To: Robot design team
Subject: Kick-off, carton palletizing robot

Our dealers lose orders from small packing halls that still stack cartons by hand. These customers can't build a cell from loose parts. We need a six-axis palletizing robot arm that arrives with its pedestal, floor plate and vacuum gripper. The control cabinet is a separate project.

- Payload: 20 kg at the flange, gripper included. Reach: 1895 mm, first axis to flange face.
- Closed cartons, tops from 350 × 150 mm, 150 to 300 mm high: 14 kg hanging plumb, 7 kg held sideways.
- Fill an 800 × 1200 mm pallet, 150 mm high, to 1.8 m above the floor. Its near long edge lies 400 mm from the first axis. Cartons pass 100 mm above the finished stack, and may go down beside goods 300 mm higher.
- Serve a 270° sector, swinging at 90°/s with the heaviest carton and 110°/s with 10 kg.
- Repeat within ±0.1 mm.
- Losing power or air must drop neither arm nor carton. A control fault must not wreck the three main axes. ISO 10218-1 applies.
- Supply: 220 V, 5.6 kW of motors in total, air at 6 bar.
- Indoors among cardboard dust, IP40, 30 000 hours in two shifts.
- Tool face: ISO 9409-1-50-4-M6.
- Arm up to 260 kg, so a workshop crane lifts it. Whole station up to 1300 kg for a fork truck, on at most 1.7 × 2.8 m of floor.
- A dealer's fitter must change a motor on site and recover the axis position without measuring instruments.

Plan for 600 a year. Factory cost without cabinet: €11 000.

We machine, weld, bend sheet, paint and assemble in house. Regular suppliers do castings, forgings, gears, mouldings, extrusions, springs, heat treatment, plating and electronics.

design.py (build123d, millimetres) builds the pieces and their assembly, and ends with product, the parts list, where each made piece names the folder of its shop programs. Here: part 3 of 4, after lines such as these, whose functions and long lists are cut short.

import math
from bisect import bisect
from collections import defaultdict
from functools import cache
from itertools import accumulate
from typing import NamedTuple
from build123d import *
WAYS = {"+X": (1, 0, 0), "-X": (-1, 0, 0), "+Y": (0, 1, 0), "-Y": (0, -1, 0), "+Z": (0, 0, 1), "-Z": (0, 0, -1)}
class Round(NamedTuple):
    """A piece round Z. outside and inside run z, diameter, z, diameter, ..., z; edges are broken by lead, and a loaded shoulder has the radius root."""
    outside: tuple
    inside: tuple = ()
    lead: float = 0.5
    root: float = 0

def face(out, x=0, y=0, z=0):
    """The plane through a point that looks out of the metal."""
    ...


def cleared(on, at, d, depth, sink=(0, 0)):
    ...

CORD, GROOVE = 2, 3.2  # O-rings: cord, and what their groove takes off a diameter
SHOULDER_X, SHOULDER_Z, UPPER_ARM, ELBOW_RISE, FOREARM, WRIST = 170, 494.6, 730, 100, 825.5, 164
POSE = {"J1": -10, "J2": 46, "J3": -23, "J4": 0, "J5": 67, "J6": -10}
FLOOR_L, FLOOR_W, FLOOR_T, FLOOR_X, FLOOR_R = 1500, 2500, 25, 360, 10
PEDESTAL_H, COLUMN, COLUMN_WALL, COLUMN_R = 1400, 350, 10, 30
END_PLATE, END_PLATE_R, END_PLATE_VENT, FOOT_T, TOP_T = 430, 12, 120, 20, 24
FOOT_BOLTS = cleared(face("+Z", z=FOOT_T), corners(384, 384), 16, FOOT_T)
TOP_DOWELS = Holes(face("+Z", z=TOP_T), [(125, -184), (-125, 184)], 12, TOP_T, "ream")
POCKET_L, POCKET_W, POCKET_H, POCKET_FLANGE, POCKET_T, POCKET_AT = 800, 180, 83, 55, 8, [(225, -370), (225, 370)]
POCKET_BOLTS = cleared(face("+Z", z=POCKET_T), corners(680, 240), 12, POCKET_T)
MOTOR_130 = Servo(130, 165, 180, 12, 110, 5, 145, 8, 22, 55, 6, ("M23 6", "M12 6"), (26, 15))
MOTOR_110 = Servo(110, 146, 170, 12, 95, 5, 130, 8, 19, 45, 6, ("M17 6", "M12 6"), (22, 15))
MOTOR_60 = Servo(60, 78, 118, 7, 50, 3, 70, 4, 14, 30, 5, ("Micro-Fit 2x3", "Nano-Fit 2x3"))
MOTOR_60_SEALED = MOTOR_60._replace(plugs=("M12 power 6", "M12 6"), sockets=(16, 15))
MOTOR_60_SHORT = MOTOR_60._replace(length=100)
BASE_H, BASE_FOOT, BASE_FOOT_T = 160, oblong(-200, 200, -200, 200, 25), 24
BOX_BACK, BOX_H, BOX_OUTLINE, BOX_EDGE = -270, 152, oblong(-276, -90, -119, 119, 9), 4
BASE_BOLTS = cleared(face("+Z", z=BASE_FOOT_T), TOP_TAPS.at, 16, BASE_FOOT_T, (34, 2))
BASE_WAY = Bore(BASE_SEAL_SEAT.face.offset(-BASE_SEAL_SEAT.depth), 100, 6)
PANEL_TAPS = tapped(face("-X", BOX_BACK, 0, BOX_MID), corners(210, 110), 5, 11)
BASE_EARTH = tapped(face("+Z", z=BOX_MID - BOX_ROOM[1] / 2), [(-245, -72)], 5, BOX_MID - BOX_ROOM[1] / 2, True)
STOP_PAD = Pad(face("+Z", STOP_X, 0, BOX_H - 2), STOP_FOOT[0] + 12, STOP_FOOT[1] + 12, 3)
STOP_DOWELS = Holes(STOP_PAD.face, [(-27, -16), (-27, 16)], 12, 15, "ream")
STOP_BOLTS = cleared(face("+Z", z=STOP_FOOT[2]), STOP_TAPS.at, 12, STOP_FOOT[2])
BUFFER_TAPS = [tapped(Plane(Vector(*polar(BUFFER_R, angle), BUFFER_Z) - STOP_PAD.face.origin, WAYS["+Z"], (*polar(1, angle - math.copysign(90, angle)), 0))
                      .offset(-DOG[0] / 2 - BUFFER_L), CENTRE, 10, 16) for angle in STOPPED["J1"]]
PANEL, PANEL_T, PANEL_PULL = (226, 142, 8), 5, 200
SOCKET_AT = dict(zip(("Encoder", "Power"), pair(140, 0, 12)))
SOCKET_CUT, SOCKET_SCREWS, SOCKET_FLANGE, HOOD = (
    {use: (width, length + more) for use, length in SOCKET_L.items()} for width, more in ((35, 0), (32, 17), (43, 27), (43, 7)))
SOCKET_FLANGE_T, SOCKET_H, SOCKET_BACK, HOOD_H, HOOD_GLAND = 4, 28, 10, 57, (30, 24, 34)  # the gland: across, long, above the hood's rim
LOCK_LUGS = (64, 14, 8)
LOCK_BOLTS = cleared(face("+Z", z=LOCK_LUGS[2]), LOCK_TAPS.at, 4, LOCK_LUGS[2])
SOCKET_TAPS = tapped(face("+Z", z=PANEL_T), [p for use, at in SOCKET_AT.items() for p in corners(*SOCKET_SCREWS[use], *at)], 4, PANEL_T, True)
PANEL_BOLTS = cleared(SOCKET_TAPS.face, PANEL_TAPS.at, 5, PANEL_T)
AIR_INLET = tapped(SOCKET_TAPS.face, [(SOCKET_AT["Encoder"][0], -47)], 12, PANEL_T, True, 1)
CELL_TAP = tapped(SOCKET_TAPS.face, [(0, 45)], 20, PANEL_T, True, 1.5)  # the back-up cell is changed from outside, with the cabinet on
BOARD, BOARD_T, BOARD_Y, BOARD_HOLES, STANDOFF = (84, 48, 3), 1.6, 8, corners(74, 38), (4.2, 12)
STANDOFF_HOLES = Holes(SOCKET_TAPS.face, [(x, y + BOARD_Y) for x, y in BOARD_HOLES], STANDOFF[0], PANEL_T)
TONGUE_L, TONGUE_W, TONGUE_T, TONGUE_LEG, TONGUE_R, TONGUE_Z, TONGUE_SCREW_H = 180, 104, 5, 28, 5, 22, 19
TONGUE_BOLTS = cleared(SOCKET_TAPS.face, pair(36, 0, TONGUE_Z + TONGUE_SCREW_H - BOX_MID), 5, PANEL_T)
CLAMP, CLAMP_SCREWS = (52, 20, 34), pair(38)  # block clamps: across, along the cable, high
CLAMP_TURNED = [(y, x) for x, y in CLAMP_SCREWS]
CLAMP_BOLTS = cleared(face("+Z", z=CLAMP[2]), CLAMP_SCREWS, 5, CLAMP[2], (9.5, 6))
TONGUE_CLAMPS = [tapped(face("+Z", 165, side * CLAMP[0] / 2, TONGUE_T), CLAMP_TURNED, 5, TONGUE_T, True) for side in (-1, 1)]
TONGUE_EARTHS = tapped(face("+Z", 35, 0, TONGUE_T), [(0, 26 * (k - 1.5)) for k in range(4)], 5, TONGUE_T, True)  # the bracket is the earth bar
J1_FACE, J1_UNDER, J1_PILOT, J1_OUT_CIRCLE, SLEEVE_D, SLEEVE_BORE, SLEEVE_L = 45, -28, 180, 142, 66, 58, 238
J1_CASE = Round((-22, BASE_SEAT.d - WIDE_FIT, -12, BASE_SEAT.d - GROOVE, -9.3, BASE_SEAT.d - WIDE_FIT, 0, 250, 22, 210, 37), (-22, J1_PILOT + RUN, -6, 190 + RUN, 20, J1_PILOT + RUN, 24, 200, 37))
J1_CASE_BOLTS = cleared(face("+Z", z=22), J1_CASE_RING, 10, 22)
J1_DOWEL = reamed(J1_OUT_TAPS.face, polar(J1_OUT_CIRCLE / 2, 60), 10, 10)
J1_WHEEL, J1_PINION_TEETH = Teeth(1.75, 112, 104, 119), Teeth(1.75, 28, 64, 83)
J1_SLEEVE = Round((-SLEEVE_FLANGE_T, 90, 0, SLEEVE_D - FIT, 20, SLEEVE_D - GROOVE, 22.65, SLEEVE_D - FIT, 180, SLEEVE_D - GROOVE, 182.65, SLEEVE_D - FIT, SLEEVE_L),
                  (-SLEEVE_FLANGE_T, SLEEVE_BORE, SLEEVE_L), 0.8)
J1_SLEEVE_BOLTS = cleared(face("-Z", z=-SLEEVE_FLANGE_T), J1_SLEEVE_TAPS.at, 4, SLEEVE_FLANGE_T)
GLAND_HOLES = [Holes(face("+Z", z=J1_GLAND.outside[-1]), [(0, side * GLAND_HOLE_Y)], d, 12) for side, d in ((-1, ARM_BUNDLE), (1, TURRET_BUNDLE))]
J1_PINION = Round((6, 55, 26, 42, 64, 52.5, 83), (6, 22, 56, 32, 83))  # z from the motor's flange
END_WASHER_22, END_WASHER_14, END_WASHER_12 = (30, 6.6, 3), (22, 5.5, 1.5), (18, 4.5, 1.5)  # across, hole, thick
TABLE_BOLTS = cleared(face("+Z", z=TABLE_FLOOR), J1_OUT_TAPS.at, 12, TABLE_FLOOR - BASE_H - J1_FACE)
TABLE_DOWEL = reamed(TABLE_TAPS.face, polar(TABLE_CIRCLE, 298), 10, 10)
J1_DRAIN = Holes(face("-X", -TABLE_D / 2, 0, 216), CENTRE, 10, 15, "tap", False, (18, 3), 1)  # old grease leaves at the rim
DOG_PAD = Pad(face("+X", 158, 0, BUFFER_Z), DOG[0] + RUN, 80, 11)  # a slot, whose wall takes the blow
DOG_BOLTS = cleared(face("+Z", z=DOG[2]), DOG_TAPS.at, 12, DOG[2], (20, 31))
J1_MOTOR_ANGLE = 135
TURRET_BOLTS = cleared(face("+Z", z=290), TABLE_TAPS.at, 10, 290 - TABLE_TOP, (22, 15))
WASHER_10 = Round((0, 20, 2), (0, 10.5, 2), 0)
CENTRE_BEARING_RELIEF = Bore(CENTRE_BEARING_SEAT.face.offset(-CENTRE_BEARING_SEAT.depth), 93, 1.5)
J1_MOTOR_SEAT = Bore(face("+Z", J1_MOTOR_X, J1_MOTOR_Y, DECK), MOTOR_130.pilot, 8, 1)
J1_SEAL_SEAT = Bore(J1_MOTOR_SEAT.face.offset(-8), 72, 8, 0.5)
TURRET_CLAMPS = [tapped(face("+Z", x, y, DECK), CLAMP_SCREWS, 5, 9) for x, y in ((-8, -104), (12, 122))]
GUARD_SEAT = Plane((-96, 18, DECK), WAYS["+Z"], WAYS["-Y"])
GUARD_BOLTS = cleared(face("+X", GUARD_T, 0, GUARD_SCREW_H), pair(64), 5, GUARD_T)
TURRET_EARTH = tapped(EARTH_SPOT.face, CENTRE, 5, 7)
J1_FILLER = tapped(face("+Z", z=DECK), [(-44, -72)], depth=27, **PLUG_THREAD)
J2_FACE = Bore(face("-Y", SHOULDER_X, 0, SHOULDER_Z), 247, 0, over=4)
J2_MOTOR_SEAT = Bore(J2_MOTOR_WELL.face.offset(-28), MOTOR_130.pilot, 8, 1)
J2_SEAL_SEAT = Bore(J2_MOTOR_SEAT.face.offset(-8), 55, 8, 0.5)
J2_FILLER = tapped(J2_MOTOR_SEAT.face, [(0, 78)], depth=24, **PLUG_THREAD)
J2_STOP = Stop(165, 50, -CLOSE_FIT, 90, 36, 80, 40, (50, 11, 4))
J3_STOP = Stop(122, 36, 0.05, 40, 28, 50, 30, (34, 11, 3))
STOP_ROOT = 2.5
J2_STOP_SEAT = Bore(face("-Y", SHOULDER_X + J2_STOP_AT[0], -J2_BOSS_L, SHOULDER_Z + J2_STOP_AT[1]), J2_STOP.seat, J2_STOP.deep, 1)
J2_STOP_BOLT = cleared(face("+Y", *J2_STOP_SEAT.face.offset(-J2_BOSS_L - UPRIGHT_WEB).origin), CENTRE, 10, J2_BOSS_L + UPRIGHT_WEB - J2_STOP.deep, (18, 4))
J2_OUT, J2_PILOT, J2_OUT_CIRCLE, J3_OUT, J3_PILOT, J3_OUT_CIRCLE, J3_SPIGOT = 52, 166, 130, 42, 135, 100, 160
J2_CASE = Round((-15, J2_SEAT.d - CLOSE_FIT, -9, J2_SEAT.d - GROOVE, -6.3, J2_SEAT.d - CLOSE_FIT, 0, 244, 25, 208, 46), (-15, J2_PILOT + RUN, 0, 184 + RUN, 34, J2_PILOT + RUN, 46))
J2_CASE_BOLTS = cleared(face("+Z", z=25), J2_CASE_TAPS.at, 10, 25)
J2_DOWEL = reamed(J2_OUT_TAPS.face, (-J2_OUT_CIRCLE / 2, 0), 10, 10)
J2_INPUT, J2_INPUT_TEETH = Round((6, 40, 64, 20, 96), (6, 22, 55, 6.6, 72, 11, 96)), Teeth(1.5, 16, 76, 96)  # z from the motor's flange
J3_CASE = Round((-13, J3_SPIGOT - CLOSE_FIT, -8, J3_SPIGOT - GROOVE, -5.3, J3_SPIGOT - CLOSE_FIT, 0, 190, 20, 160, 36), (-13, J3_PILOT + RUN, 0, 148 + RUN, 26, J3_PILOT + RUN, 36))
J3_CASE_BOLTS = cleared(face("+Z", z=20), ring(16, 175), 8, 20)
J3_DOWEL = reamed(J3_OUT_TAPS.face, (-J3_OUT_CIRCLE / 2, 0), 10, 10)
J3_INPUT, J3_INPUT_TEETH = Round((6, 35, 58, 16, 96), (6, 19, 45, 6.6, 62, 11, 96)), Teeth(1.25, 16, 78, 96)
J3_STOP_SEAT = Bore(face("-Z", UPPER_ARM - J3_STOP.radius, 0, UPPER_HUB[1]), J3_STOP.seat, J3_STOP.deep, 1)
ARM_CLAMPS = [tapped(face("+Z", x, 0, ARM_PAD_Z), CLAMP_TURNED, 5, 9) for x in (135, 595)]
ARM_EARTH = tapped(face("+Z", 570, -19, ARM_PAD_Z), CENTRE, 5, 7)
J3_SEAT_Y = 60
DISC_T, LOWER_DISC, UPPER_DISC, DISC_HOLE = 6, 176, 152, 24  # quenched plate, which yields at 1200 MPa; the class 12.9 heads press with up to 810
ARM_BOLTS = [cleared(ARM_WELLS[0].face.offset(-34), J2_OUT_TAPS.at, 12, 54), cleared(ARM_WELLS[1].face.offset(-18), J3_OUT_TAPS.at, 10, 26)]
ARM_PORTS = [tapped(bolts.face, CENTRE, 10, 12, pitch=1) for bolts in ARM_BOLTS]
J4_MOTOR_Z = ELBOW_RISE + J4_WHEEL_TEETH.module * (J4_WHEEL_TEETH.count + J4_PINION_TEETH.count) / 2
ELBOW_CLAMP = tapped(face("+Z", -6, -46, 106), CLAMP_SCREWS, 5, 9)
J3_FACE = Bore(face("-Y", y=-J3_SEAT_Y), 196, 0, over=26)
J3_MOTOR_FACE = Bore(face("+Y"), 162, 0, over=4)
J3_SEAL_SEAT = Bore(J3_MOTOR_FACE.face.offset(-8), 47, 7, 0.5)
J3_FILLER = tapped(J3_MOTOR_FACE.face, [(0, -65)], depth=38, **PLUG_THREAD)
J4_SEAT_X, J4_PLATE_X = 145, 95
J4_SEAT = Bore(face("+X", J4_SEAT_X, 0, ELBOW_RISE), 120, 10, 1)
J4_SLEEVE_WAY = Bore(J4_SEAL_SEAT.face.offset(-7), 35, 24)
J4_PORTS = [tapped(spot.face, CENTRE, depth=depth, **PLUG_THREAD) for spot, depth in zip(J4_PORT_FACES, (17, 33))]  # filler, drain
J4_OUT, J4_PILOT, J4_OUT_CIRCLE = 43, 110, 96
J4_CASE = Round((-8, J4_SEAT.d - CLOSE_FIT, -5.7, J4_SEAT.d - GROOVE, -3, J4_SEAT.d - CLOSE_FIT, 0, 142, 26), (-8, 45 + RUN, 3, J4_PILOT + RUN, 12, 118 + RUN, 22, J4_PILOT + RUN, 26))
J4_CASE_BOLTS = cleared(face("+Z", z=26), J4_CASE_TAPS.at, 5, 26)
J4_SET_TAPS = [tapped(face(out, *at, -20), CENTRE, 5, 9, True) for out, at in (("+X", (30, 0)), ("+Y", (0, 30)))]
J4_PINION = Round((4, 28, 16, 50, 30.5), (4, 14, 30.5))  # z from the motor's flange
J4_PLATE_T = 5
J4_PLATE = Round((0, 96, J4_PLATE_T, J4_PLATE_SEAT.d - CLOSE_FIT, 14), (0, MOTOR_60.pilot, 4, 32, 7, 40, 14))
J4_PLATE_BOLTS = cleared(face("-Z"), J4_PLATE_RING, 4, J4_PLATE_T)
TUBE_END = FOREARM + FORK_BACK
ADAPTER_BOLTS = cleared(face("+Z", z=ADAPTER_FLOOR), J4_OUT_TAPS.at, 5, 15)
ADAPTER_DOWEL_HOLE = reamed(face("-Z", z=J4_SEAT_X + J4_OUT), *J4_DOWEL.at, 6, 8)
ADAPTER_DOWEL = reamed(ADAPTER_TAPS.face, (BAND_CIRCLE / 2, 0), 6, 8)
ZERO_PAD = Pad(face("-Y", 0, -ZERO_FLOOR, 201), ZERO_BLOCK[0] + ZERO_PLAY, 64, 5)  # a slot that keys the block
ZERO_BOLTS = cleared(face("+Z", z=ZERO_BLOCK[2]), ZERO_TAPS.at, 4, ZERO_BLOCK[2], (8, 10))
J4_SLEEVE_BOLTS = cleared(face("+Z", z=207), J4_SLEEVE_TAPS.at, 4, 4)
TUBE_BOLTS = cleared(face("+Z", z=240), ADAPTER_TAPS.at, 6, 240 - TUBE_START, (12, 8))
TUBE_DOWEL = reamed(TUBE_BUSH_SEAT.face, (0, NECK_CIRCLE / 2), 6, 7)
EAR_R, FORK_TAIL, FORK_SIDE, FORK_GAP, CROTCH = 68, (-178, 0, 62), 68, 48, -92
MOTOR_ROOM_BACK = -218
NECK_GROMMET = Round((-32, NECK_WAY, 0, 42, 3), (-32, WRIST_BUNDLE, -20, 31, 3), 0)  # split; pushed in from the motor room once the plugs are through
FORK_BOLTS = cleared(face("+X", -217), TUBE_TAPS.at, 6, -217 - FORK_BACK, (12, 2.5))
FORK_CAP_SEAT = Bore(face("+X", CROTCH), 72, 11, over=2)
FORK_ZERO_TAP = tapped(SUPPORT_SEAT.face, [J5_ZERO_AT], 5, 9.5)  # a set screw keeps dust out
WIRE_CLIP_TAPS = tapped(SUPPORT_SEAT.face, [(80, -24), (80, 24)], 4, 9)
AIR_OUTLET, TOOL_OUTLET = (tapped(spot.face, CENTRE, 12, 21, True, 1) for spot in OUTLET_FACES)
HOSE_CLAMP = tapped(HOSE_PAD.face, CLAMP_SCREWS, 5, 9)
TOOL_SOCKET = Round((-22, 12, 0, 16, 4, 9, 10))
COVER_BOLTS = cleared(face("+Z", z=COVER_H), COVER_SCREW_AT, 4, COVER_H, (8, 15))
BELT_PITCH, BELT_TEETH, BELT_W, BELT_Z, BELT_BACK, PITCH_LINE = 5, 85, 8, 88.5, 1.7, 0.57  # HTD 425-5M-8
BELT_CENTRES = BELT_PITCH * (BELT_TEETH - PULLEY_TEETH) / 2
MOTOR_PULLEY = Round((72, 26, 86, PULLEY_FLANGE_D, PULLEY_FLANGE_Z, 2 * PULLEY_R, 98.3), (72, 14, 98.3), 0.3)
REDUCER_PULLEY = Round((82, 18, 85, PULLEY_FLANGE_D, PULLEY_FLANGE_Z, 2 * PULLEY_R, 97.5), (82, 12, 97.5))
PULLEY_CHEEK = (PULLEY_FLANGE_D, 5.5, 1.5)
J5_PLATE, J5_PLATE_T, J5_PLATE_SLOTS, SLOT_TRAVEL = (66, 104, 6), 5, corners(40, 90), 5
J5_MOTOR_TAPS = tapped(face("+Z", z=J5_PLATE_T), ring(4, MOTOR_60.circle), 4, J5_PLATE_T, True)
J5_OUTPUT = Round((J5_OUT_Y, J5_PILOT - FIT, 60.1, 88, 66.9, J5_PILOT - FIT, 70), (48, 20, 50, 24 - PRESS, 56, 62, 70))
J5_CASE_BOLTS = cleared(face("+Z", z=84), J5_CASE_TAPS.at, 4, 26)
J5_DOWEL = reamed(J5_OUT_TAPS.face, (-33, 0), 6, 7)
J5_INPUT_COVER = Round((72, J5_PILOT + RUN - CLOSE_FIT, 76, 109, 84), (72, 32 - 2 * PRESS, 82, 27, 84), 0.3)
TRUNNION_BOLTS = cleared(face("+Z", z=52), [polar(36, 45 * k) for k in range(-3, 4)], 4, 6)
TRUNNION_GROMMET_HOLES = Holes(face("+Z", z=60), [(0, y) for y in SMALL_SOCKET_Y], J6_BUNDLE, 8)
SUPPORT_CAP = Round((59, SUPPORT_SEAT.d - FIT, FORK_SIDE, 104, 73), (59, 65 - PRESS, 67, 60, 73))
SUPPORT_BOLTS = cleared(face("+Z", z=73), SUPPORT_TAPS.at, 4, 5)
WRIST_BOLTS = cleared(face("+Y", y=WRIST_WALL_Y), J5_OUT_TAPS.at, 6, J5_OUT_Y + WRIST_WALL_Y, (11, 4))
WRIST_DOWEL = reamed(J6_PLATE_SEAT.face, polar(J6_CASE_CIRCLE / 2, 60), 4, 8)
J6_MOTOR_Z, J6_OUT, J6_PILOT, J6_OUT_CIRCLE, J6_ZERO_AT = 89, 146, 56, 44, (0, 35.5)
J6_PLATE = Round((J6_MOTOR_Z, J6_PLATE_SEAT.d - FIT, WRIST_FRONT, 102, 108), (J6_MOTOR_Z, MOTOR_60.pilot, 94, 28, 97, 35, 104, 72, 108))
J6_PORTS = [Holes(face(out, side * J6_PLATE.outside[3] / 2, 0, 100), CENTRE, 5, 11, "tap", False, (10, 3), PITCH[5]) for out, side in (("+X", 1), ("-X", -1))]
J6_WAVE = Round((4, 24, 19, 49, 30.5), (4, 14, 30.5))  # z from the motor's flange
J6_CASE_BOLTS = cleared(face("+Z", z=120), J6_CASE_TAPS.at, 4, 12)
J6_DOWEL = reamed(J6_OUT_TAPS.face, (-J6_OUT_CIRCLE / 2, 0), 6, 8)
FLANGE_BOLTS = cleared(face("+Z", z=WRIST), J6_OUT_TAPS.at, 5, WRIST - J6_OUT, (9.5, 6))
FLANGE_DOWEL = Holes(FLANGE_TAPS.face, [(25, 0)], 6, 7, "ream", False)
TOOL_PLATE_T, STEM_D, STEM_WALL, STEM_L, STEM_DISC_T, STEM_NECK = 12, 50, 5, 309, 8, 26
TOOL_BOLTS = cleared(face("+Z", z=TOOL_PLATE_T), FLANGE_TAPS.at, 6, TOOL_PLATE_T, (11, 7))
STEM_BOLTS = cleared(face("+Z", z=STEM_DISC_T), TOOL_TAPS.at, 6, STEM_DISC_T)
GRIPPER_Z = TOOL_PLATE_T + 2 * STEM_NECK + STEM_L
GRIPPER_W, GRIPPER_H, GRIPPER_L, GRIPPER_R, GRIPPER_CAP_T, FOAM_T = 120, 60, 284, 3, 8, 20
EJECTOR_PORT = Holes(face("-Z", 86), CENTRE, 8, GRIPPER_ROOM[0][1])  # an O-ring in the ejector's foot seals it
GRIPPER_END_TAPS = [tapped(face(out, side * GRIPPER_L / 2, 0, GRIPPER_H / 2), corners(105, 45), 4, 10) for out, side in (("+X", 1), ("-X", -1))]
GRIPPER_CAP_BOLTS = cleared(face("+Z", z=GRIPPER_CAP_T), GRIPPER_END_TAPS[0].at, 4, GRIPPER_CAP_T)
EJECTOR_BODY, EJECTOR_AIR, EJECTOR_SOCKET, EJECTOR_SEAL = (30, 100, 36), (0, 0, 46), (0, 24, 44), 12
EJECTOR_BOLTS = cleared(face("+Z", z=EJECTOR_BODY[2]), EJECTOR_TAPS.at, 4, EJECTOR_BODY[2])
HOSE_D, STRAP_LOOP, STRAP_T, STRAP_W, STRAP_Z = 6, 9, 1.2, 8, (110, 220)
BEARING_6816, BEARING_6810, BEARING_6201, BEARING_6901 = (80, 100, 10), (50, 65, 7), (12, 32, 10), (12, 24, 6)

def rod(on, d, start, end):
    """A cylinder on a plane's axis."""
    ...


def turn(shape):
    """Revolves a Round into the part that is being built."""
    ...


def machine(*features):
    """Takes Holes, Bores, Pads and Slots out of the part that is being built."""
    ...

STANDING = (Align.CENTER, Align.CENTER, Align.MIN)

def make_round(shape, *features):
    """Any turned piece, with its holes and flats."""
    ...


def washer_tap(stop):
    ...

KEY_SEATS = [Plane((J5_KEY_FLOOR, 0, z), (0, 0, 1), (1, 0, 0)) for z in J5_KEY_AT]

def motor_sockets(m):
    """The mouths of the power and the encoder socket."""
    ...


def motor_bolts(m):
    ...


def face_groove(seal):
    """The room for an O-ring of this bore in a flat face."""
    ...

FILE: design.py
def make_plug_hood(use):
    with BuildPart() as part:
        Box(*HOOD[use], HOOD_H, align=STANDING)
        fillet(part.edges().filter_by_position(Axis.Z, 1, HOOD_H), 6)
        add(rod(face("-Y", 0, -HOOD[use][1] / 2, HOOD_GLAND[2]), HOOD_GLAND[0], 0, HOOD_GLAND[1]))
        Box(*LOCK_LUGS, align=STANDING)
        machine(LOCK_BOLTS)
    return part.part


def make_air_union():
    return make_round(Round((-24, 12, 0, 16, 12), (-24, 4, 12)))


def make_ejector():
    groove = face_groove(EJECTOR_SEAL)
    with BuildPart() as part:
        Box(*EJECTOR_BODY, align=STANDING)
        fillet(part.edges().filter_by(Axis.Y), 4)
        add(rod(Plane.XY, 12, 0, EJECTOR_AIR[2]))
        add(rod(face("+Z", *EJECTOR_SOCKET), 9, -10, 0))
        add(rod(Plane.XY, 4, 0, EJECTOR_AIR[2]), mode=Mode.SUBTRACT)  # drawn without its nozzles and valves
        add(rod(face("-Y", z=15), 8, 0, EJECTOR_BODY[1] / 2), mode=Mode.SUBTRACT)
        add([rod(Plane.XY, EJECTOR_PORT.d, 0, 13), groove], mode=Mode.SUBTRACT)
        machine(EJECTOR_BOLTS)
    return part.part


def make_stop_bush(stop):
    with BuildPart() as part:
        turn(Round((0, stop.bush, stop.length), (0, stop.neck, stop.length), 0))
        chamfer(part.faces().sort_by(Axis.Z)[0].inner_wires()[0].edges(), STOP_ROOT)
    return part.part


# ---------------------------------------------------------------- The links' frames
BASE = Pos(0, 0, FLOOR_T + PEDESTAL_H)
BACK = BASE * PANEL_TAPS.face.location
TONGUE = BASE * Pos(BOX_BACK, 0, TONGUE_Z)
TURRET = BASE * Rot(0, 0, POSE["J1"])
SHOULDER = TURRET * Pos(SHOULDER_X, 0, SHOULDER_Z) * Rot(0, POSE["J2"], 0)
ARM = SHOULDER * Plane((0, 0, 0), WAYS["+Z"], WAYS["-Y"]).location
ELBOW = SHOULDER * Pos(0, 0, UPPER_ARM) * Rot(0, POSE["J3"], 0)
ROLL = ELBOW * Pos(0, 0, ELBOW_RISE) * Rot(POSE["J4"], 0, 0)
FORE = ROLL * face("+X").location
FORK = ROLL * Pos(FOREARM, 0, 0)
RIGHT, LEFT = FORK * face("-Y").location, FORK * face("+Y").location
HAND = FORK * Rot(0, POSE["J5"], 0)
NOSE = HAND * face("+X").location
FLANGE = NOSE * Rot(0, 0, POSE["J6"])
TOOL = FLANGE * Pos(0, 0, WRIST)
GRIPPER = TOOL * Pos(0, 0, GRIPPER_Z)
OVER = Rot(180, 0, 0)

# ---------------------------------------------------------------- Every copy, in the order of assembly
# Cap screws are class 12.9, tightened only as 8.8 where head or thread bears on aluminium; the cast links are aged to T6.
# Every screw goes in with thread locker, which also seals a hole that opens into grease; earth studs go in bare.
PLACES, BODIES, JOINS, BENCHES = defaultdict(list), defaultdict(list), [], [[]]


def up(z):
    return Pos(0, 0, z)


def point(frame, *at):
    return [round(v, 4) for v in (frame * Pos(*at)).position]


def way(frame, *along):
    return [round(v, 7) for v in ((frame * Pos(*along)).position - frame.position).normalized()]


def seats(frame, holes):
    """Where the heads of the screws in these holes bear."""
    return [frame * holes.face.location * Pos(*at, -holes.sink[1]) for at in holes.at]


def copy(piece, body, place):
    PLACES[piece].append(place)
    BODIES[body].append(f"{piece}-{len(PLACES[piece])}")
    return BODIES[body][-1]


def step(names, frame, travel):
    """They come from travel along the frame's Z."""
    BENCHES[-1].append({"put": names} | ({"from": way(frame, 0, 0, travel), "travel": abs(travel)} if travel else {}))


def put(piece, body, places, travel=0, **joins):
    places = places if isinstance(places, list) else [places]
    names = [copy(piece, body, place) for place in places]
    step(names, places[0], travel)
    JOINS.extend([name, other, kind] for name in names for kind, other in joins.items())


def by_path(frame, *moves):
    """The last step comes round a corner; the moves lead from its place outward."""
    BENCHES[-1][-1]["path"] = [[round(v, 5) for v in (frame * Pos(*move)).position - frame.position] for move in moves]


def screws(size, body, frame, holes):
    put(f"Screw {size}", body, seats(frame, holes), int(size.partition("x")[2]) + 10)


def aside():
    BENCHES.append([])


def bring(group, frame, travel):
    steps = BENCHES.pop()
    BENCHES[-1].append({"group": group, "steps": steps})
    step([f"@{group}"], frame, travel)


def motor(name, body, rotor, place, spin=0):
    step([copy(f"{name} case", body, place), copy(f"{name} rotor", rotor, place * Rot(0, 0, spin))], place, 0)
    return place * Rot(0, 0, spin)


def bearing(size, housing, body, shaft, place, travel):
    """The outer ring is pressed to its seat's floor; the inner ring slides onto the shaft."""
    rings = [copy(f"Bearing {size} outer ring", body, place), copy(f"Bearing {size} inner ring", shaft, place)]
    step(rings, place, travel)
    JOINS.append([rings[0], housing, "press"])


def hold(piece, frame, at, *along):
    """The copy that was put last closes on the harness here."""
    name = f"{piece}-{len(PLACES[piece])}"
    return {"by": name, "after": name, "at": point(frame, *at), "along": way(frame, *along)}


def clamp(body, frame, taps, piece="Cable clamp"):
    place = frame * taps.face.location * Rot(0, 0, 90 * (taps.at == CLAMP_TURNED))
    put(piece, body, place, 50)
    screws("M5x35", body, place, CLAMP_BOLTS)
    return hold(piece, place, (0, 0, CLAMP[2] / 2), 0, 1, 0)


def grips(piece, *features):
    """The holds of a grommet's holes."""
    return [hold(piece, seat, (0, 0, -holes.depth / 2), 0, 0, 1) for holes in features for seat in seats(PLACES[piece][-1], holes)]


def end_stop(axis, stop, body, frame, seat, **joins):
    place = frame * seat.face.location
    put(f"{axis} stop pin", body, place, stop.deep + 50, **joins)
    put(f"{axis} stop bush", body, place, 60)
    put(f"End washer {stop.washer[0]}", body, place * up(stop.length), 20)
    screws("M10x16", body, place * up(stop.washer[2]), washer_tap(stop))


def dowel(size, body, frame, holes, into, kind="Dowel"):
    """It is pressed to the floor of its hole; the next piece slides over it."""
    put(f"{kind} {size}", body, [seat * up(-holes.depth) for seat in seats(frame, holes)], 30, press=into)


def bolt_down(frame, holes):
    put("Washer M16", "frame", seats(frame, holes), 20)
    put("Screw M16x45", "frame", [seat * up(3) for seat in seats(frame, holes)], 55)


def in_groove(shape, k=2):
    return up((shape.outside[k] + shape.outside[k + 2]) / 2)


# Pedestal and base
put("Floor plate", "frame", Location())
aside()
put("Pedestal foot", "frame", up(FLOOR_T))
put("Pedestal column", "frame", up(FLOOR_T + FOOT_T), 50, weld="Pedestal foot-1")  # MAG fillets all round
put("Pedestal top", "frame", BASE * up(-TOP_T), 50, weld="Pedestal column-1")
bring("pedestal", BASE, 50)
bolt_down(up(FLOOR_T), FOOT_BOLTS)
for at in POCKET_AT:
    put("Truck pocket", "frame", Pos(*at, FLOOR_T), 50)
    screws("M12x30", "frame", PLACES["Truck pocket"][-1], POCKET_BOLTS)
put("Dowel 12x30", "frame", [seat * up(-16) for seat in seats(BASE * up(-TOP_T), TOP_DOWELS)], 30, press="Pedestal top-1")
put("Base", "frame", BASE, 50)
bolt_down(BASE, BASE_BOLTS)
STOP = BASE * STOP_PAD.face.location
dowel("12x30", "frame", BASE, STOP_DOWELS, "Base-1")
put("Stop block", "frame", STOP, 30)
screws("M12x40", "frame", STOP, STOP_BOLTS)
for tap in BUFFER_TAPS:
    put("Buffer", "frame", seats(STOP, tap), 20)

# J1
J1_FIXED, J1_TURNING = BASE * up(BASE_H), TURRET * up(BASE_H)
IN_FACE = up(CORD / 2 - GROOVE / 2)
put("J1 floor seal", "frame", BASE * BASE_WAY.face.location, 60, press="Base-1")
aside()
step([copy("J1 reducer case", "frame", J1_FIXED), copy("J1 reducer carrier", "turret", J1_TURNING)], BASE, 0)
put("J1 output seal", "frame", J1_FIXED * up(J1_CASE.inside[-1]) * OVER, -40, press="J1 reducer case-1")
put("O-ring 196", "frame", J1_FIXED * in_groove(J1_CASE), -30)
aside()
put("J1 sleeve", "turret", J1_TURNING * up(J1_UNDER))
put("O-ring 63", "turret", J1_TURNING * up(J1_UNDER) * in_groove(J1_SLEEVE, 4), 230)
put("O-ring 63", "turret", J1_TURNING * up(J1_UNDER) * in_groove(J1_SLEEVE, 8), 70)
bring("J1 sleeve", BASE, -260)  # on liquid gasket
screws("M4x20", "turret", J1_TURNING * up(J1_UNDER), J1_SLEEVE_BOLTS)
dowel("10x20", "turret", J1_TURNING, J1_DOWEL, "J1 reducer carrier-1")
bring("J1 reducer", BASE, 130)
screws("M10x40", "frame", J1_FIXED, J1_CASE_BOLTS)
put("O-ring 164", "turret", J1_TURNING * up(J1_FACE) * IN_FACE, 180)
aside()
put("Turntable", "turret", TURRET)
put("Grease plug", "turret", seats(TURRET, J1_DRAIN), 20)
dowel("10x20", "turret", TURRET, TABLE_DOWEL, "Turntable-1")
bring("turntable", BASE, 180)
screws("M12x40", "turret", TURRET, TABLE_BOLTS)
put("Stop dog", "turret", TURRET * DOG_PAD.face.location, 30)
screws("M12x55", "turret", TURRET * DOG_PAD.face.location, DOG_BOLTS)
put("J1 centre gear", "J1 gear", J1_TURNING * Rot(0, 0, J1_MOTOR_ANGLE), 200)
aside()
put("Turret", "turret", TURRET)
CENTRE_BEARING = TURRET * up(CENTRE_BEARING_RELIEF.face.origin.Z - BEARING_6816[2])
bearing(6816, "Turret-1", "turret", "J1 gear", CENTRE_BEARING, -50)
put("J1 lip seal", "turret", TURRET * J1_SEAL_SEAT.face.location * OVER, -40, press="Turret-1")
put("J2 lip seal", "turret", TURRET * J2_SEAL_SEAT.face.location * OVER, -60, press="Turret-1")
bring("turret", BASE, 130)  # on liquid gasket
put("Washer M10", "turret", seats(TURRET, TURRET_BOLTS), 20)
screws("M10x40", "turret", TURRET * up(WASHER_10.outside[-1]), TURRET_BOLTS)
end_stop("J2", J2_STOP, "turret", TURRET, J2_STOP_SEAT)
screws("M10x45", "turret", TURRET, J2_STOP_BOLT)
J1_MOTOR = TURRET * Plane(J1_MOTOR_SEAT.face.origin, WAYS["+Y"], WAYS["-Z"]).location
aside()
J1_ROTOR = motor("Motor 1800 W", "turret", "J1 rotor", J1_MOTOR, 90 - J1_MOTOR_ANGLE + 180 / J1_PINION_TEETH.count)
put("J1 pinion", "J1 rotor", J1_ROTOR, 60)
put("End washer 30", "J1 rotor", J1_ROTOR * up(J1_PINION.inside[2]), 40)
put("Screw M6x16", "J1 rotor", J1_ROTOR * up(J1_PINION.inside[2] + END_WASHER_22[2]), 50)
bring("J1 motor", BASE, 380)
screws("M8x25", "turret", J1_MOTOR, motor_bolts(MOTOR_130))
put("Grease plug", "turret", seats(TURRET, J1_FILLER), 20)
step([copy("Motor guard", "turret", TURRET * GUARD_SEAT.location)], BASE, 220)
screws("M5x12", "turret", PLACES["Motor guard"][0], GUARD_BOLTS)

# J2
J2_FIXED = TURRET * J2_FACE.face.location
J2_MOTOR = TURRET * Plane(J2_MOTOR_SEAT.face.origin, WAYS["-Z"], WAYS["-Y"]).location
aside()
step([copy("J2 reducer case", "turret", J2_FIXED), copy("J2 reducer carrier", "upper arm", ARM)], ARM, 0)
put("O-ring 179", "turret", J2_FIXED * in_groove(J2_CASE), -30)
put("O-ring 100", "upper arm", ARM * up(J2_OUT) * IN_FACE, 20)  # inside the ring of screws
dowel("10x20", "upper arm", ARM, J2_DOWEL, "J2 reducer carrier-1")
bring("J2 reducer", ARM, 200)
screws("M10x45", "turret", J2_FIXED, J2_CASE_BOLTS)
put("Grease plug", "turret", seats(TURRET, J2_FILLER), 50)
aside()
motor("Motor 1800 W", "turret", "J2 rotor", J2_MOTOR)
put("J2 input gear", "J2 rotor", J2_MOTOR, 60)
put("Screw M6x30", "J2 rotor", J2_MOTOR * up(J2_INPUT.inside[4]), 60)
bring("J2 motor", ARM, -140)
screws("M8x25", "turret", J2_MOTOR, motor_bolts(MOTOR_130))
aside()
put("Upper arm", "upper arm", ARM)
end_stop("J3", J3_STOP, "upper arm", ARM, J3_STOP_SEAT, press="Upper arm-1")
bring("upper arm", ARM, 150)
put("J2 clamp disc", "upper arm", ARM * ARM_BOLTS[0].face.location, 100)
put("Screw M12x80", "upper arm", [seat * up(DISC_T) for seat in seats(ARM, ARM_BOLTS[0])], 120)

# Elbow with the J3 and J4 drives
J3_FIXED, J3_TURNING = ELBOW * J3_FACE.face.location, ARM * Pos(UPPER_ARM, 0, J3_SEAT_Y)
J3_MOTOR = ELBOW * Plane(J3_MOTOR_FACE.face.origin, WAYS["-X"], WAYS["-Y"]).location
J4_FIXED, J4_MOTOR = ELBOW * J4_SEAT.face.location, ELBOW * face("+X", J4_PLATE_X - J4_PLATE_T, 0, J4_MOTOR_Z).location
J4_INPUT = J4_FIXED * Rot(0, 0, 90)
aside()
put("Elbow housing", "elbow", ELBOW)
put("J3 lip seal", "elbow", ELBOW * J3_SEAL_SEAT.face.location * OVER, -110, press="Elbow housing-1")
put("J4 lip seal", "elbow", ELBOW * J4_SLEEVE_WAY.face.location, 100, press="Elbow housing-1")
put("Grease plug", "elbow", seats(ELBOW, J3_FILLER), 100)
for port in J4_PORTS:
    put("Grease plug", "elbow", seats(ELBOW, port), 40)
aside()
step([copy("J3 reducer case", "elbow", J3_FIXED), copy("J3 reducer carrier", "upper arm", J3_TURNING)], ARM, 0)
put("O-ring 157", "elbow", J3_FIXED * in_groove(J3_CASE), -30)
put("O-ring 76", "upper arm", J3_TURNING * up(J3_OUT) * IN_FACE, 20)
dowel("10x20", "upper arm", J3_TURNING, J3_DOWEL, "J3 reducer carrier-1")
bring("J3 reducer", ARM, 60)
screws("M8x35", "elbow", J3_FIXED, J3_CASE_BOLTS)
aside()
motor("Motor 1000 W", "elbow", "J3 rotor", J3_MOTOR)
put("J3 input gear", "J3 rotor", J3_MOTOR, 50)
put("Screw M6x30", "J3 rotor", J3_MOTOR * up(J3_INPUT.inside[4]), 70)
bring("J3 motor", ARM, -190)
screws("M8x25", "elbow", J3_MOTOR, motor_bolts(MOTOR_110))
aside()
step([copy("J4 reducer case", "elbow", J4_FIXED), copy("J4 reducer output", "forearm", FORE * up(J4_SEAT_X)), copy("J4 wave generator", "J4 input", J4_INPUT)], FORE, 0)
put("O-ring 117", "elbow", J4_FIXED * in_groove(J4_CASE), -50)
put("O-ring 76", "forearm", FORE * up(J4_SEAT_X + J4_OUT) * IN_FACE, 20)
put("J4 gear", "J4 input", J4_INPUT, -40)
for tap in J4_SET_TAPS:
    put("Set screw M5x8", "J4 input", seats(J4_INPUT, tap)[0] * up(-0.5), 20)
bring("J4 reducer", FORE, 90)
screws("M5x35", "elbow", J4_FIXED, J4_CASE_BOLTS)
aside()
J4_ROTOR = motor("Motor 400 W IP65", "elbow", "J4 rotor", J4_MOTOR)
aside()
put("J4 motor plate", "elbow", J4_MOTOR)
put("J4 motor seal", "elbow", J4_MOTOR * up(J4_PLATE.inside[4]), 20, press="J4 motor plate-1")
bring("J4 motor plate", J4_MOTOR, 40)
screws("M4x16", "elbow", J4_MOTOR, motor_bolts(MOTOR_60))
put("J4 pinion", "J4 rotor", J4_ROTOR, 40)
put("End washer 22", "J4 rotor", J4_ROTOR * up(J4_PINION.outside[-1]), 10)
put("Button screw M5x12", "J4 rotor", J4_ROTOR * up(J4_PINION.outside[-1] + END_WASHER_14[2]), 20)
bring("J4 motor", FORE, -60)  # on liquid gasket
screws("M4x12", "elbow", J4_MOTOR, J4_PLATE_BOLTS)
bring("elbow", ARM, -120)
put("J3 clamp disc", "upper arm", ARM * ARM_BOLTS[1].face.location, 80)
put("Screw M10x50", "upper arm", [seat * up(DISC_T) for seat in seats(ARM, ARM_BOLTS[1])], 80)

put("Grease plug", "upper arm", [seats(ARM, port)[0] for port in ARM_PORTS], 50)

# Forearm
aside()
put("Forearm adapter", "forearm", FORE)
dowel("6x14", "forearm", FORE, ADAPTER_DOWEL, "Forearm adapter-1")  # on the bench, so that the press doesn't load the J4 bearing
dowel("6x14", "forearm", FORE, ADAPTER_DOWEL_HOLE, "Forearm adapter-1", "Diamond pin")  # a relieved side looks at the axis
bring("forearm adapter", FORE, 30)
screws("M5x25", "forearm", FORE, ADAPTER_BOLTS)
put("Zero block", "forearm", FORE * ZERO_PAD.face.location, 20)
screws("M4x16", "forearm", FORE * ZERO_PAD.face.location, ZERO_BOLTS)
put("J4 sleeve", "forearm", FORE, 150)  # on liquid gasket
screws("M4x12", "forearm", FORE, J4_SLEEVE_BOLTS)
aside()
put("Forearm tube", "forearm", FORE)
dowel("6x14", "forearm", FORE, TUBE_DOWEL, "Forearm tube-1")
bring("forearm tube", FORE, 30)
screws("M6x20", "forearm", FORE, TUBE_BOLTS)
put("Neck bush", "forearm", FORE * up(TUBE_END), 30)
put("Fork", "forearm", FORK)
BENCHES[-1][-1] |= {"from": way(FORK, 1, 0, 0), "travel": 30}
screws("M6x55", "forearm", FORK, FORK_BOLTS)
put("Sealing cap", "forearm", FORK * FORK_CAP_SEAT.face.location * up(-1) * OVER, -180, press="Fork-1")
put("Air union", "forearm", seats(FORK, AIR_OUTLET), 40)
put("Tool socket", "forearm", seats(FORK, TOOL_OUTLET), 40)

# J5
J5_MOTOR = RIGHT * Pos(-BELT_CENTRES, 0, FORK_SIDE) * Rot(0, 0, 180)
HAND_RIGHT, HAND_LEFT = HAND * face("-Y").location, HAND * face("+Y").location
step([copy("Wrist body", "wrist", HAND)], NOSE, 140)
aside()
step([copy("J5 reducer case", "forearm", RIGHT), copy("J5 reducer output", "wrist", HAND_RIGHT)], RIGHT, 0)
dowel("6x14", "wrist", HAND_RIGHT, J5_DOWEL, "J5 reducer output-1")
bearing(6901, "J5 reducer output-1", "wrist", "J5 input", RIGHT * up(J5_OUTPUT.inside[2]), 40)
bring("J5 reducer", RIGHT, 50)
screws("M6x16", "wrist", HAND, WRIST_BOLTS)
aside()
put("J5 shaft", "J5 input", RIGHT)
put("Key 4x4x12", "J5 input", RIGHT * KEY_SEATS[0].location, 60, press="J5 shaft-1")
put("J5 wave generator", "J5 input", RIGHT, 50)
aside()
put("J5 input cover", "forearm", RIGHT)
bearing(6201, "J5 input cover-1", "forearm", "J5 input", RIGHT * up(J5_INPUT_COVER.inside[0]), -20)
bring("J5 input cover", RIGHT, 40)
put("Key 4x4x12", "J5 input", RIGHT * KEY_SEATS[1].location, 60, press="J5 shaft-1")
put("Reducer pulley", "J5 input", RIGHT, 20)
put("End washer 18", "J5 input", RIGHT * up(REDUCER_PULLEY.outside[-1]), 10)
put("Button screw M4x8", "J5 input", PLACES["End washer 18"][0] * up(END_WASHER_12[2]), 20)
bring("J5 input", RIGHT, 40)  # on liquid gasket
screws("M4x35", "forearm", RIGHT, J5_CASE_BOLTS)
put("Trunnion", "wrist", HAND_LEFT, 40)
screws("M4x12", "wrist", HAND_LEFT, TRUNNION_BOLTS)
aside()
put("Support cap", "forearm", LEFT)
bearing(6810, "Support cap-1", "forearm", "wrist", LEFT * up(SUPPORT_CAP.inside[2] - BEARING_6810[2]), -20)
bring("J5 support", LEFT, 30)
screws("M4x12", "forearm", LEFT, SUPPORT_BOLTS)
put("Set screw M5x8", "forearm", seats(FORK, FORK_ZERO_TAP), 20)
aside()
motor("Motor 400 W", "forearm", "J5 rotor", J5_MOTOR)
put("J5 motor plate", "forearm", J5_MOTOR, 40)
screws("M4x12", "forearm", J5_MOTOR, motor_bolts(MOTOR_60))
put("Motor pulley", "J5 rotor", J5_MOTOR * up(-FORK_SIDE), 40)
bring("J5 motor", RIGHT, 130)
put("Belt", "forearm", RIGHT * up(BELT_Z), 30)
put("Pulley cheek", "J5 rotor", J5_MOTOR * up(MOTOR_PULLEY.outside[-1] - FORK_SIDE), 10)
put("Button screw M5x12", "J5 rotor", PLACES["Pulley cheek"][0] * up(PULLEY_CHEEK[2]), 20)
screws("M4x12", "forearm", J5_MOTOR, cleared(J5_MOTOR_TAPS.face, J5_PLATE_SLOTS, 4, J5_PLATE_T))

# J6
J6_MOTOR = NOSE * up(J6_MOTOR_Z)
dowel("4x32", "wrist", HAND, WRIST_DOWEL, "Wrist body-1")
aside()
motor("Motor 200 W", "wrist", "J6 rotor", J6_MOTOR)
aside()
put("J6 motor plate", "wrist", NOSE)
put("J6 lip seal", "wrist", NOSE * up(J6_PLATE.inside[4]), 20, press="J6 motor plate-1")
for port in J6_PORTS:
    put("Small grease plug", "wrist", seats(NOSE, port), 20)
bring("J6 motor plate", NOSE, 40)
screws("M4x16", "wrist", J6_MOTOR, motor_bolts(MOTOR_60))
put("J6 wave generator", "J6 rotor", J6_MOTOR, 40)
put("End washer 22", "J6 rotor", J6_MOTOR * up(J6_WAVE.outside[-1]), 10)
put("Button screw M5x12", "J6 rotor", J6_MOTOR * up(J6_WAVE.outside[-1] + END_WASHER_14[2]), 20)
bring("J6 motor", NOSE, 120)
aside()
step([copy("J6 reducer case", "wrist", NOSE), copy("J6 reducer output", "flange", FLANGE)], NOSE, 0)
put("O-ring 76", "wrist", NOSE * up(J6_PLATE.outside[-1]) * OVER * IN_FACE, 20)
dowel("6x14", "flange", FLANGE, J6_DOWEL, "J6 reducer output-1")
bring("J6 reducer", NOSE, 40)
screws("M4x40", "wrist", NOSE, J6_CASE_BOLTS)
aside()
put("Tool flange", "flange", FLANGE)
dowel("6x14", "flange", FLANGE, FLANGE_DOWEL, "Tool flange-1")
bring("tool flange", FLANGE, 20)
screws("M5x20", "flange", FLANGE, FLANGE_BOLTS)

# Earth studs; then the harness is threaded, and its grommets and clamps are closed on it
for body, link, tap in (("turret", TURRET, TURRET_EARTH), ("upper arm", ARM, ARM_EARTH), ("frame", BASE, BASE_EARTH)):
    put("Earth stud", body, seats(link, tap), 20)
NECK = FORK * face("+X", MOTOR_ROOM_BACK).location
put("Neck grommet", "forearm", NECK, press="Fork-1")
by_path(FORK, (42, 0, 0), (0, 100, 0))
put("J1 gland", "turret", J1_TURNING * up(J1_UNDER + SLEEVE_L), 20, press="J1 sleeve-1")
HOLDS = {
    "neck": hold("Neck grommet", NECK, (0, 0, sum(NECK_GROMMET.inside[:3:2]) / 2), 0, 0, 1),
    **dict(zip(("gland right", "gland left"), grips("J1 gland", *GLAND_HOLES))),
    "turret right": clamp("turret", TURRET, TURRET_CLAMPS[0]),
    "turret left": clamp("turret", TURRET, TURRET_CLAMPS[1], "Small cable clamp"),
    "arm foot": clamp("upper arm", ARM, ARM_CLAMPS[0]),
    "arm head": clamp("upper arm", ARM, ARM_CLAMPS[1]),
    "elbow": clamp("elbow", ELBOW, ELBOW_CLAMP)}
put("Trunnion grommet", "wrist", HAND_LEFT, 30, press="Trunnion-1")
J6_HOLDS = {}
for use, grommet, seat, spin in zip(("power", "encoder"), grips("Trunnion grommet", TRUNNION_GROMMET_HOLES), seats(FORK, WIRE_CLIP_TAPS), (0, 180)):
    put("Wire clip", "forearm", seat * Rot(0, 0, spin), 20)
    put("Screw M4x8", "forearm", seat * up(1.5), 20)
    J6_HOLDS[use] = {"clip": hold("Wire clip", PLACES["Wire clip"][-1], (0, 10, 4), 1, 0, 0), "grommet": grommet}

# Connector panel and covers
CARD = BACK * Pos(0, BOARD_Y, PANEL_T - STANDOFF[1]) * Rot(0, 180, 0)
aside()
put("Connector panel", "frame", BACK)
put("Standoff", "frame", [seat * OVER for seat in seats(BACK, STANDOFF_HOLES)], -20, press="Connector panel-1")
step([copy("Cable bracket", "frame", TONGUE)], BACK, -30)
screws("M5x10", "frame", BACK, TONGUE_BOLTS)
put("Encoder board", "frame", CARD, 30)
put("Screw M3x6", "frame", [CARD * Pos(*at, BOARD_T) for at in BOARD_HOLES], 20)
for use, at in SOCKET_AT.items():
    put(f"{use} socket", "frame", BACK * Pos(*at, PANEL_T), 30)
put("Screw M4x8", "frame", [seat * up(SOCKET_FLANGE_T) for seat in seats(BACK, SOCKET_TAPS)], 40)
put("Air union", "frame", seats(BACK, AIR_INLET), 40)
put("Cell holder", "frame", seats(BACK, CELL_TAP), 60)
put("Earth stud", "frame", seats(TONGUE, TONGUE_EARTHS), 20)
HOLDS |= {"base right": clamp("frame", TONGUE, TONGUE_CLAMPS[0]), "base left": clamp("frame", TONGUE, TONGUE_CLAMPS[1], "Small cable clamp")}
bring("panel", BACK, PANEL_PULL)
screws("M5x12", "frame", BACK, PANEL_BOLTS)
for side in (RIGHT, LEFT * Rot(0, 0, 180)):
    put("Wrist cover", "forearm", side * up(FORK_SIDE), 50)  # on liquid gasket
    screws("M4x35", "forearm", side * up(FORK_SIDE), COVER_BOLTS)
for use, at in SOCKET_AT.items():
    put(f"{use} plug", "frame", BACK * Pos(*at, PANEL_T + SOCKET_H), 30)
    screws("M4x16", "frame", PLACES[f"{use} plug"][0], LOCK_BOLTS)

# Gripper
STEM_TOP, STEM_FOOT, EJECTOR = TOOL * up(TOOL_PLATE_T), GRIPPER * OVER, seats(GRIPPER, EJECTOR_PORT)[0]
put("Tool plate", "flange", TOOL, 20)
screws("M6x12", "flange", TOOL, TOOL_BOLTS)
aside()
put("Gripper body", "flange", GRIPPER)
for taps in GRIPPER_END_TAPS:
    put("Gripper cap", "flange", GRIPPER * taps.face.location, 20)  # on liquid gasket
    screws("M4x16", "flange", GRIPPER * taps.face.location, GRIPPER_CAP_BOLTS)
put("Suction foam", "flange", GRIPPER * up(GRIPPER_H), 30, glue="Gripper body-1")
aside()
put("Ejector", "flange", EJECTOR)
put("O-ring 12", "flange", EJECTOR * OVER * IN_FACE, 20)
bring("ejector", EJECTOR, 30)
screws("M4x45", "flange", EJECTOR, EJECTOR_BOLTS)
aside()
put("Stem tube", "flange", STEM_TOP * up(STEM_NECK))
for end in (STEM_TOP, STEM_FOOT):
    put("Stem disc", "flange", end, -20, weld="Stem tube-1")  # TIG butt weld all round
bring("stem", TOOL, -50)
screws("M6x16", "flange", STEM_FOOT, STEM_BOLTS)
bring("gripper", TOOL, 30)
screws("M6x20", "flange", STEM_TOP, STEM_BOLTS)
put("Hose strap", "flange", [TOOL * up(z) for z in STRAP_Z], tie="Stem tube-1")
BENCHES[-1][-1]["in_place"] = "tied"
HOSE_HOLD = clamp("forearm", FORK, HOSE_CLAMP, "Hose clamp")

# ---------------------------------------------------------------- Wiring
# The cabinet stands apart and is left out. What it supplies, by the two plugs on the base:
#   Drive bus, 310 V DC, 18 A, from 220 V AC: one inverter an axis (35 A peak for J1 and J2, 16 for J3, 9 for J4 to J6)
#     feeds U, V and W of its motor through one row of the power plug; an empty row parts these from the brakes.
#     Each inverter trips on its motor's overload; a 32 A breaker guards the mains side.
#   24 V, 4 A: one brake output an axis, in the same bundle; springs close the brakes.
#   5 V, 0.6 A: the six encoders, through the encoder plug and the encoder board; each has its own RS-485 pair to its inverter.
#   3.6 V, 0.4 mA, from the cell in the panel: keeps the turn counts while the cabinet is off.
#   24 V, 0.2 A, fused at 1 A: the ejector's two valves and its vacuum switch, through the encoder plug and the tool cable.
#     The arm carries only while the switch reports -60 kPa, which takes all ten cells sealed.
#     Without current the ejector sucks; without air its non-return valve keeps the vacuum.
#   Air, 6 bar, always on: the ejector, through the hose in the harness.
#   The stop buttons of cabinet and pendant ramp the drives down on the path, with 1 g at the carton (stop category 1); after 0.5 s
#     a timed safety relay opens two contactors ahead of the drive bus, and drops the brake outputs. The 24 V outlast the mains by that time.
# Motors and brakes have loose, fine-stranded 600 V cores, which bear the twist; outside the castings they lie in closed sleeves.
# J1 twists its two bundles along 320 mm of its axis, 490 degrees a metre; no cable in them is thicker than ENCODER_CABLE.
# Each encoder's screen has a pin of every plug, and is earthed at the board's screw and in the cabinet; over J5 it is a tinned copper braid.
# Base, turret and upper arm each have an earth wire from a stud of its own on the cable bracket; the other links are earthed by their motors.
POWER_PINS = ["U{}", "V{}", "W{}", "PE", "BRAKE{}+", "BRAKE{}-"]
ENCODER_PINS = ["+5V", "0V", "VBAT", "SCREEN", "D{}+", "D{}-"]
TOOL_PINS = ["TOOL24V", "VACUUM_OFF", "TOOL0V", "GRIPPED", "BLOW_OFF"]
POWER_COLOURS = ["brown", "black", "grey", "green-yellow", "red", "white"]
ENCODER_COLOURS = ["red", "black", "orange", "grey", "blue", "violet"]
TOOL_COLOURS = ["brown", "white", "blue", "black", "grey"]
# By axis: motor, its sizes and place, amps at the drive's rated torque, the size of its phases and earth
MOTORS = {
    1: ("Motor 1800 W case-1", MOTOR_130, J1_MOTOR, 8.6, "2.5 mm2"), 2: ("Motor 1800 W case-2", MOTOR_130, J2_MOTOR, 11.5, "2.5 mm2"),
    3: ("Motor 1000 W case-1", MOTOR_110, J3_MOTOR, 5.3, "0.75 mm2"), 4: ("Motor 400 W IP65 case-1", MOTOR_60_SEALED, J4_MOTOR, 2.8, "AWG22"),
    5: ("Motor 400 W case-1", MOTOR_60, J5_MOTOR, 2.6, "AWG22"), 6: ("Motor 200 W case-1", MOTOR_60_SHORT, J6_MOTOR, 1.6, "AWG22")}
TRUNK_PINS = [*ENCODER_PINS[:2], *(name.format(axis) for axis in MOTORS for name in ENCODER_PINS[4:]), "SCREEN"]
SOCKET_PINS = {axis: [*range(4 * axis - 3, 4 * axis + 1), 27 + 2 * axis, 28 + 2 * axis] for axis in MOTORS}
TOOL_SOCKET_PINS, EARTH_PIN, IN_TURN = [len(TRUNK_PINS) + k + 1 for k in range(len(TOOL_PINS))], 41, range(1, 7)
CORE, EARTH_WIRE = "PTFE flex 600 V", "2.5 mm2 PTFE flex green-yellow"
ENCODER_CABLE = {"kind": "5x0.14 PTFE screened twisted-pair robot cable", "d": 3.6}
TOOL_CABLE = {"kind": "5x0.14 PTFE robot cable", "d": 3.4}
# Each J1 bundle lies in a loop in the base, which lets the panel stand PANEL_PULL out with its clamps while the gland is shut
BASE_LOOP, BASE_LOOP_WAY = 640, [(-45, 60, 35), (10, 105, 25), (70, 85, 22), (60, 30, 35), (10, 14, 90), (0, 14, 220)]
HOSE = {"kind": "PU hose 6x4, grey", "d": HOSE_D}


def end(on, by, frame, at, out, **more):
    ways = {key: way(frame, *WAYS[value]) if key in ("row", "exit") else value for key, value in more.items()}
    return {"on": on, "by": by, "at": point(frame, *at), "out": way(frame, *WAYS[out]), **ways}


def breakout(frame, at, *along):
    return {"at": point(frame, *at), "along": way(frame, *along)}


def led(frame, *places):
    return [point(frame, *at) for at in places]


def covered(cover, *runs):
    return [{"via": run, "cover": cover} for run in runs]


def motor_ends(axis, **more):
    name, size, frame = MOTORS[axis][:3]
    return {f"{use} {axis}": end(name, plug, frame, mouth, "+X", row="+Z" if size.sockets else "+Y", keyed="numbered sleeves", **more)
            for use, plug, mouth in zip(("power", "encoder"), size.plugs, motor_sockets(size))}


def stud(number, out):
    return end(f"Earth stud-{number}", "ring M5", PLACES["Earth stud"][number - 1], (0, 0, 4), out, row="+Z")


def socket_back(use, numbers):
    (x, y), (across, rows, pitch), z = SOCKET_AT[use], {"Power": (4, 11, 6.5), "Encoder": (6, 7, 4.5)}[use], PANEL_T - SOCKET_BACK
    pins = {str(n): point(BACK, x + pitch * ((n - 1) % across - (across - 1) / 2), y + pitch * ((rows - 1) / 2 - (n - 1) // across), z) for n in numbers}
    return end(f"{use} socket-1", "ferrule", BACK, (x, y, z), "-Z", pins=pins)


def power_cores(axis, first=IN_TURN, second=IN_TURN):
    amps = [MOTORS[axis][3]] * 3 + [0, 0.6, 0.6]
    return [[name.format(axis), str(first[k]), str(second[k]), POWER_COLOURS[k], amps[k]] for k, name in enumerate(POWER_PINS)]


def encoder_cores(axis):
    return [[name.format(axis), str(k + 1), str(k + 1), ENCODER_COLOURS[k], 0.1 if k < 2 else 0.01] for k, name in enumerate(ENCODER_PINS)]


def tool_cores(first=IN_TURN, second=IN_TURN):
    return [[name, str(first[k]), str(second[k]), TOOL_COLOURS[k], 0.2] for k, name in enumerate(TOOL_PINS)]


def loose(cores, first, second, size):
    return [[net, f"{first}.{a}", f"{second}.{b}", f"{size} {CORE} {colour}", amps] for net, a, b, colour, amps in cores]


def power_wires(axis):
    cores, plug = power_cores(axis, SOCKET_PINS[axis]), f"power {axis if axis < 6 else 'link'}"
    return loose(cores[:4], "socket", plug, MOTORS[axis][4]) + loose(cores[4:], "socket", plug, "AWG22")


def heavier(cores, above, mm2):
    """Gives the cores that carry more than so many amps a larger section."""
    return [[*ends, f"{colour} {mm2} mm2" if amps > above else colour, amps] for *ends, colour, amps in cores]


def wrist_pair(out, **mates):
    """The two inline plugs under the left cover at which the J6 leads part from the main harness."""
    return {f"{use} link": end("Fork-1", plug, FORK, (-140, FORK_SIDE + 3, z), out, row="+Z", **{key: f"{other}.{use} link" for key, other in mates.items()})
            for use, plug, z in zip(("power", "encoder"), MOTOR_60.plugs, (-31, 31))}


def j6_leads(use, cores, size, cover, side):
    """A clip holds them on the fork and the trunnion's grommet on the wrist, so that J5 works no crimp."""
    link, plug = f"{use} link", f"{use} 6"
    return {"name": f"J6 {use} leads", "after": "Earth stud-3",
            "ends": {link: wrist_pair("+X", mates="Main")[link], plug: motor_ends(6)[plug]}, "holds": J6_HOLDS[use],
            "runs": covered(cover, [link, 60, "clip", 120, *led(FORK, (-25, 93, 8 * side)), "grommet"]) + [["grommet", 12.5, plug]],
            "wires": loose(cores, link, plug, size)}


def cabinet_cable(use, pins, amps, length, hang, d, kind, cores):
    """It hangs from its plug and runs off along the floor plate."""
    (x, y), floor = SOCKET_AT[use], FLOOR_T + d / 2 + 1
    gland = (x, y - HOOD[use][1] / 2 - HOOD_GLAND[1], PANEL_T + SOCKET_H + HOOD_GLAND[2])
    return {"name": f"{use} cable",
            "ends": {"plug": end(f"{use} socket-1", f"heavy-duty {pins}", BACK, gland, "-Y", drawn=f"{use} plug-1", amps=amps, keyed="by its size"),
                     "cabinet": {"by": "open", "at": [hang[-1][0], FLOOR_W / 2, floor], "out": [0, -1, 0]}},
            "runs": [["plug", length, *hang, "cabinet"]],
            "cables": [{"kind": kind, "d": d, "from": "plug", "to": "cabinet", "cores": cores}]}


TRUNK_COLOURS = [*ENCODER_COLOURS[:2], *ENCODER_COLOURS[4:] * len(MOTORS), ENCODER_COLOURS[3]]
TRUNK_CORES = [[name, str(k + 1), str(k + 1), TRUNK_COLOURS[k], 0.6 if k < 2 else 0.01] for k, name in enumerate(TRUNK_PINS)]
HARNESSES = [
    {"name": "Main", "after": "Earth stud-3",
     "ends": {
         "socket": socket_back("Power", [*(pin for pins in SOCKET_PINS.values() for pin in pins), EARTH_PIN]),
         "turret earth": stud(1, "-X"), "arm earth": stud(2, "-X"), "earth": stud(5, "+X"), "earth to arm": stud(6, "+X"), "earth to turret": stud(7, "+X"),
         "air in": end("Air union-2", "fitting", PLACES["Air union"][1], (0, 0, -24), "-Z"),
         "air out": end("Air union-1", "fitting", PLACES["Air union"][0], (0, 0, -24), "-Z", after="Air union-1"),
         "tool in": socket_back("Encoder", TOOL_SOCKET_PINS),
         "tool out": end("Tool socket-1", "JST PH 5", PLACES["Tool socket"][0], (0, 0, TOOL_SOCKET.outside[0]), "-Z", row="+X"),
         **{f"board {axis}": {"board": "Encoder board-1", "ref": f"J{axis}", "keyed": "numbered sleeves"} for axis in MOTORS},
         **motor_ends(1, exit="+Y"), **motor_ends(2, exit="-Y"), **motor_ends(3, exit="-Y"), **motor_ends(4), **motor_ends(5, exit="+Z"),
         **wrist_pair("-X")},
     "holds": HOLDS | {
         "panel": breakout(BASE, (-172, 0, 52), 4, 0, -1),
         "J1 and J2": breakout(TURRET, (12, 185, 385), 0, 1, 1),
         "in the arm": breakout(ARM, (510, 0, 150), 8, 0, 1),
         "J3 and J4": breakout(ELBOW, (-14, 30, 124), 0, 1, 0),
         "wrist": breakout(FORK, (-230, 0, 0), 1, 0, 0)},

     "runs": [
         ["socket", 130, "panel"], ["air in", 117, "panel"], ["tool in", 130, "panel"],
         ["earth", 65, "panel"], ["earth to arm", 65, "panel"], ["earth to turret", 75, "panel"],
         *([f"board {axis}", 98, "panel"] for axis in MOTORS),
         *covered("braid", ["panel", 77, "base left"], ["panel", 77, "base right"],
                  *([f"base {hand}", BASE_LOOP, *led(BASE, *((x, side * y, z) for x, y, z in BASE_LOOP_WAY)), f"gland {hand}"] for hand, side in (("left", 1), ("right", -1))),
                  ["arm foot", 385, *led(ARM, (250, 4, 146)), "in the arm", 88, "arm head"]),
         *covered("sleeve", ["gland left", 158, *led(TURRET, (4, 45, 425)), "turret left", 71, "J1 and J2"],
                  ["J1 and J2", 130, "power 1"], ["J1 and J2", 150, "power 2"],
                  ["gland right", 150, *led(TURRET, (-3, -40, 427)), "turret right", 400, *led(TURRET, (40, -175, 392)), *led(ARM, (0, 0, 178)), "arm foot"],
                  ["arm head", 365, *led(ARM, (UPPER_ARM, 0, 180)), *led(ELBOW, (-6, -165, 105)), "elbow"],
                  ["elbow", 78, "J3 and J4"], ["J3 and J4", 180, "power 3"], ["J3 and J4", 135, *led(ELBOW, (0, 110, 148)), "power 4"],
                  ["elbow", 640, *led(FORE, (0, 0, 85), (0, 0, 210)), "neck"]),
         ["J1 and J2", 170, "encoder 1"], ["J1 and J2", 165, "encoder 2"], ["J1 and J2", 85, "turret earth"], ["in the arm", 58, "arm earth"],
         ["J3 and J4", 200, "encoder 3"], ["J3 and J4", 135, *led(ELBOW, (-16, 108, 148)), "encoder 4"],
         ["neck", 14, "wrist"], ["wrist", 74, "power 5"], ["wrist", 80, "encoder 5"], ["wrist", 62, "air out"], ["wrist", 61, "tool out"],
         ["wrist", 124, *led(FORK, (-188, 36, -16)), "power link"], ["wrist", 124, *led(FORK, (-188, 36, 16)), "encoder link"]],
     "wires": [
         ["PE", f"socket.{EARTH_PIN}", "earth.1", EARTH_WIRE], *(["PE", f"earth to {link}.1", f"{link} earth.1", EARTH_WIRE] for link in ("turret", "arm")),
         *(wire for axis in MOTORS for wire in power_wires(axis))],
     "cables": [
         *(ENCODER_CABLE | {"from": f"board {axis}", "to": f"encoder {axis if axis < 6 else 'link'}", "cores": encoder_cores(axis)} for axis in MOTORS),
         TOOL_CABLE | {"from": "tool in", "to": "tool out", "cores": tool_cores(TOOL_SOCKET_PINS)},
         HOSE | {"from": "air in", "to": "air out"}]},
    j6_leads("power", power_cores(6), "AWG24", "braid", -1),
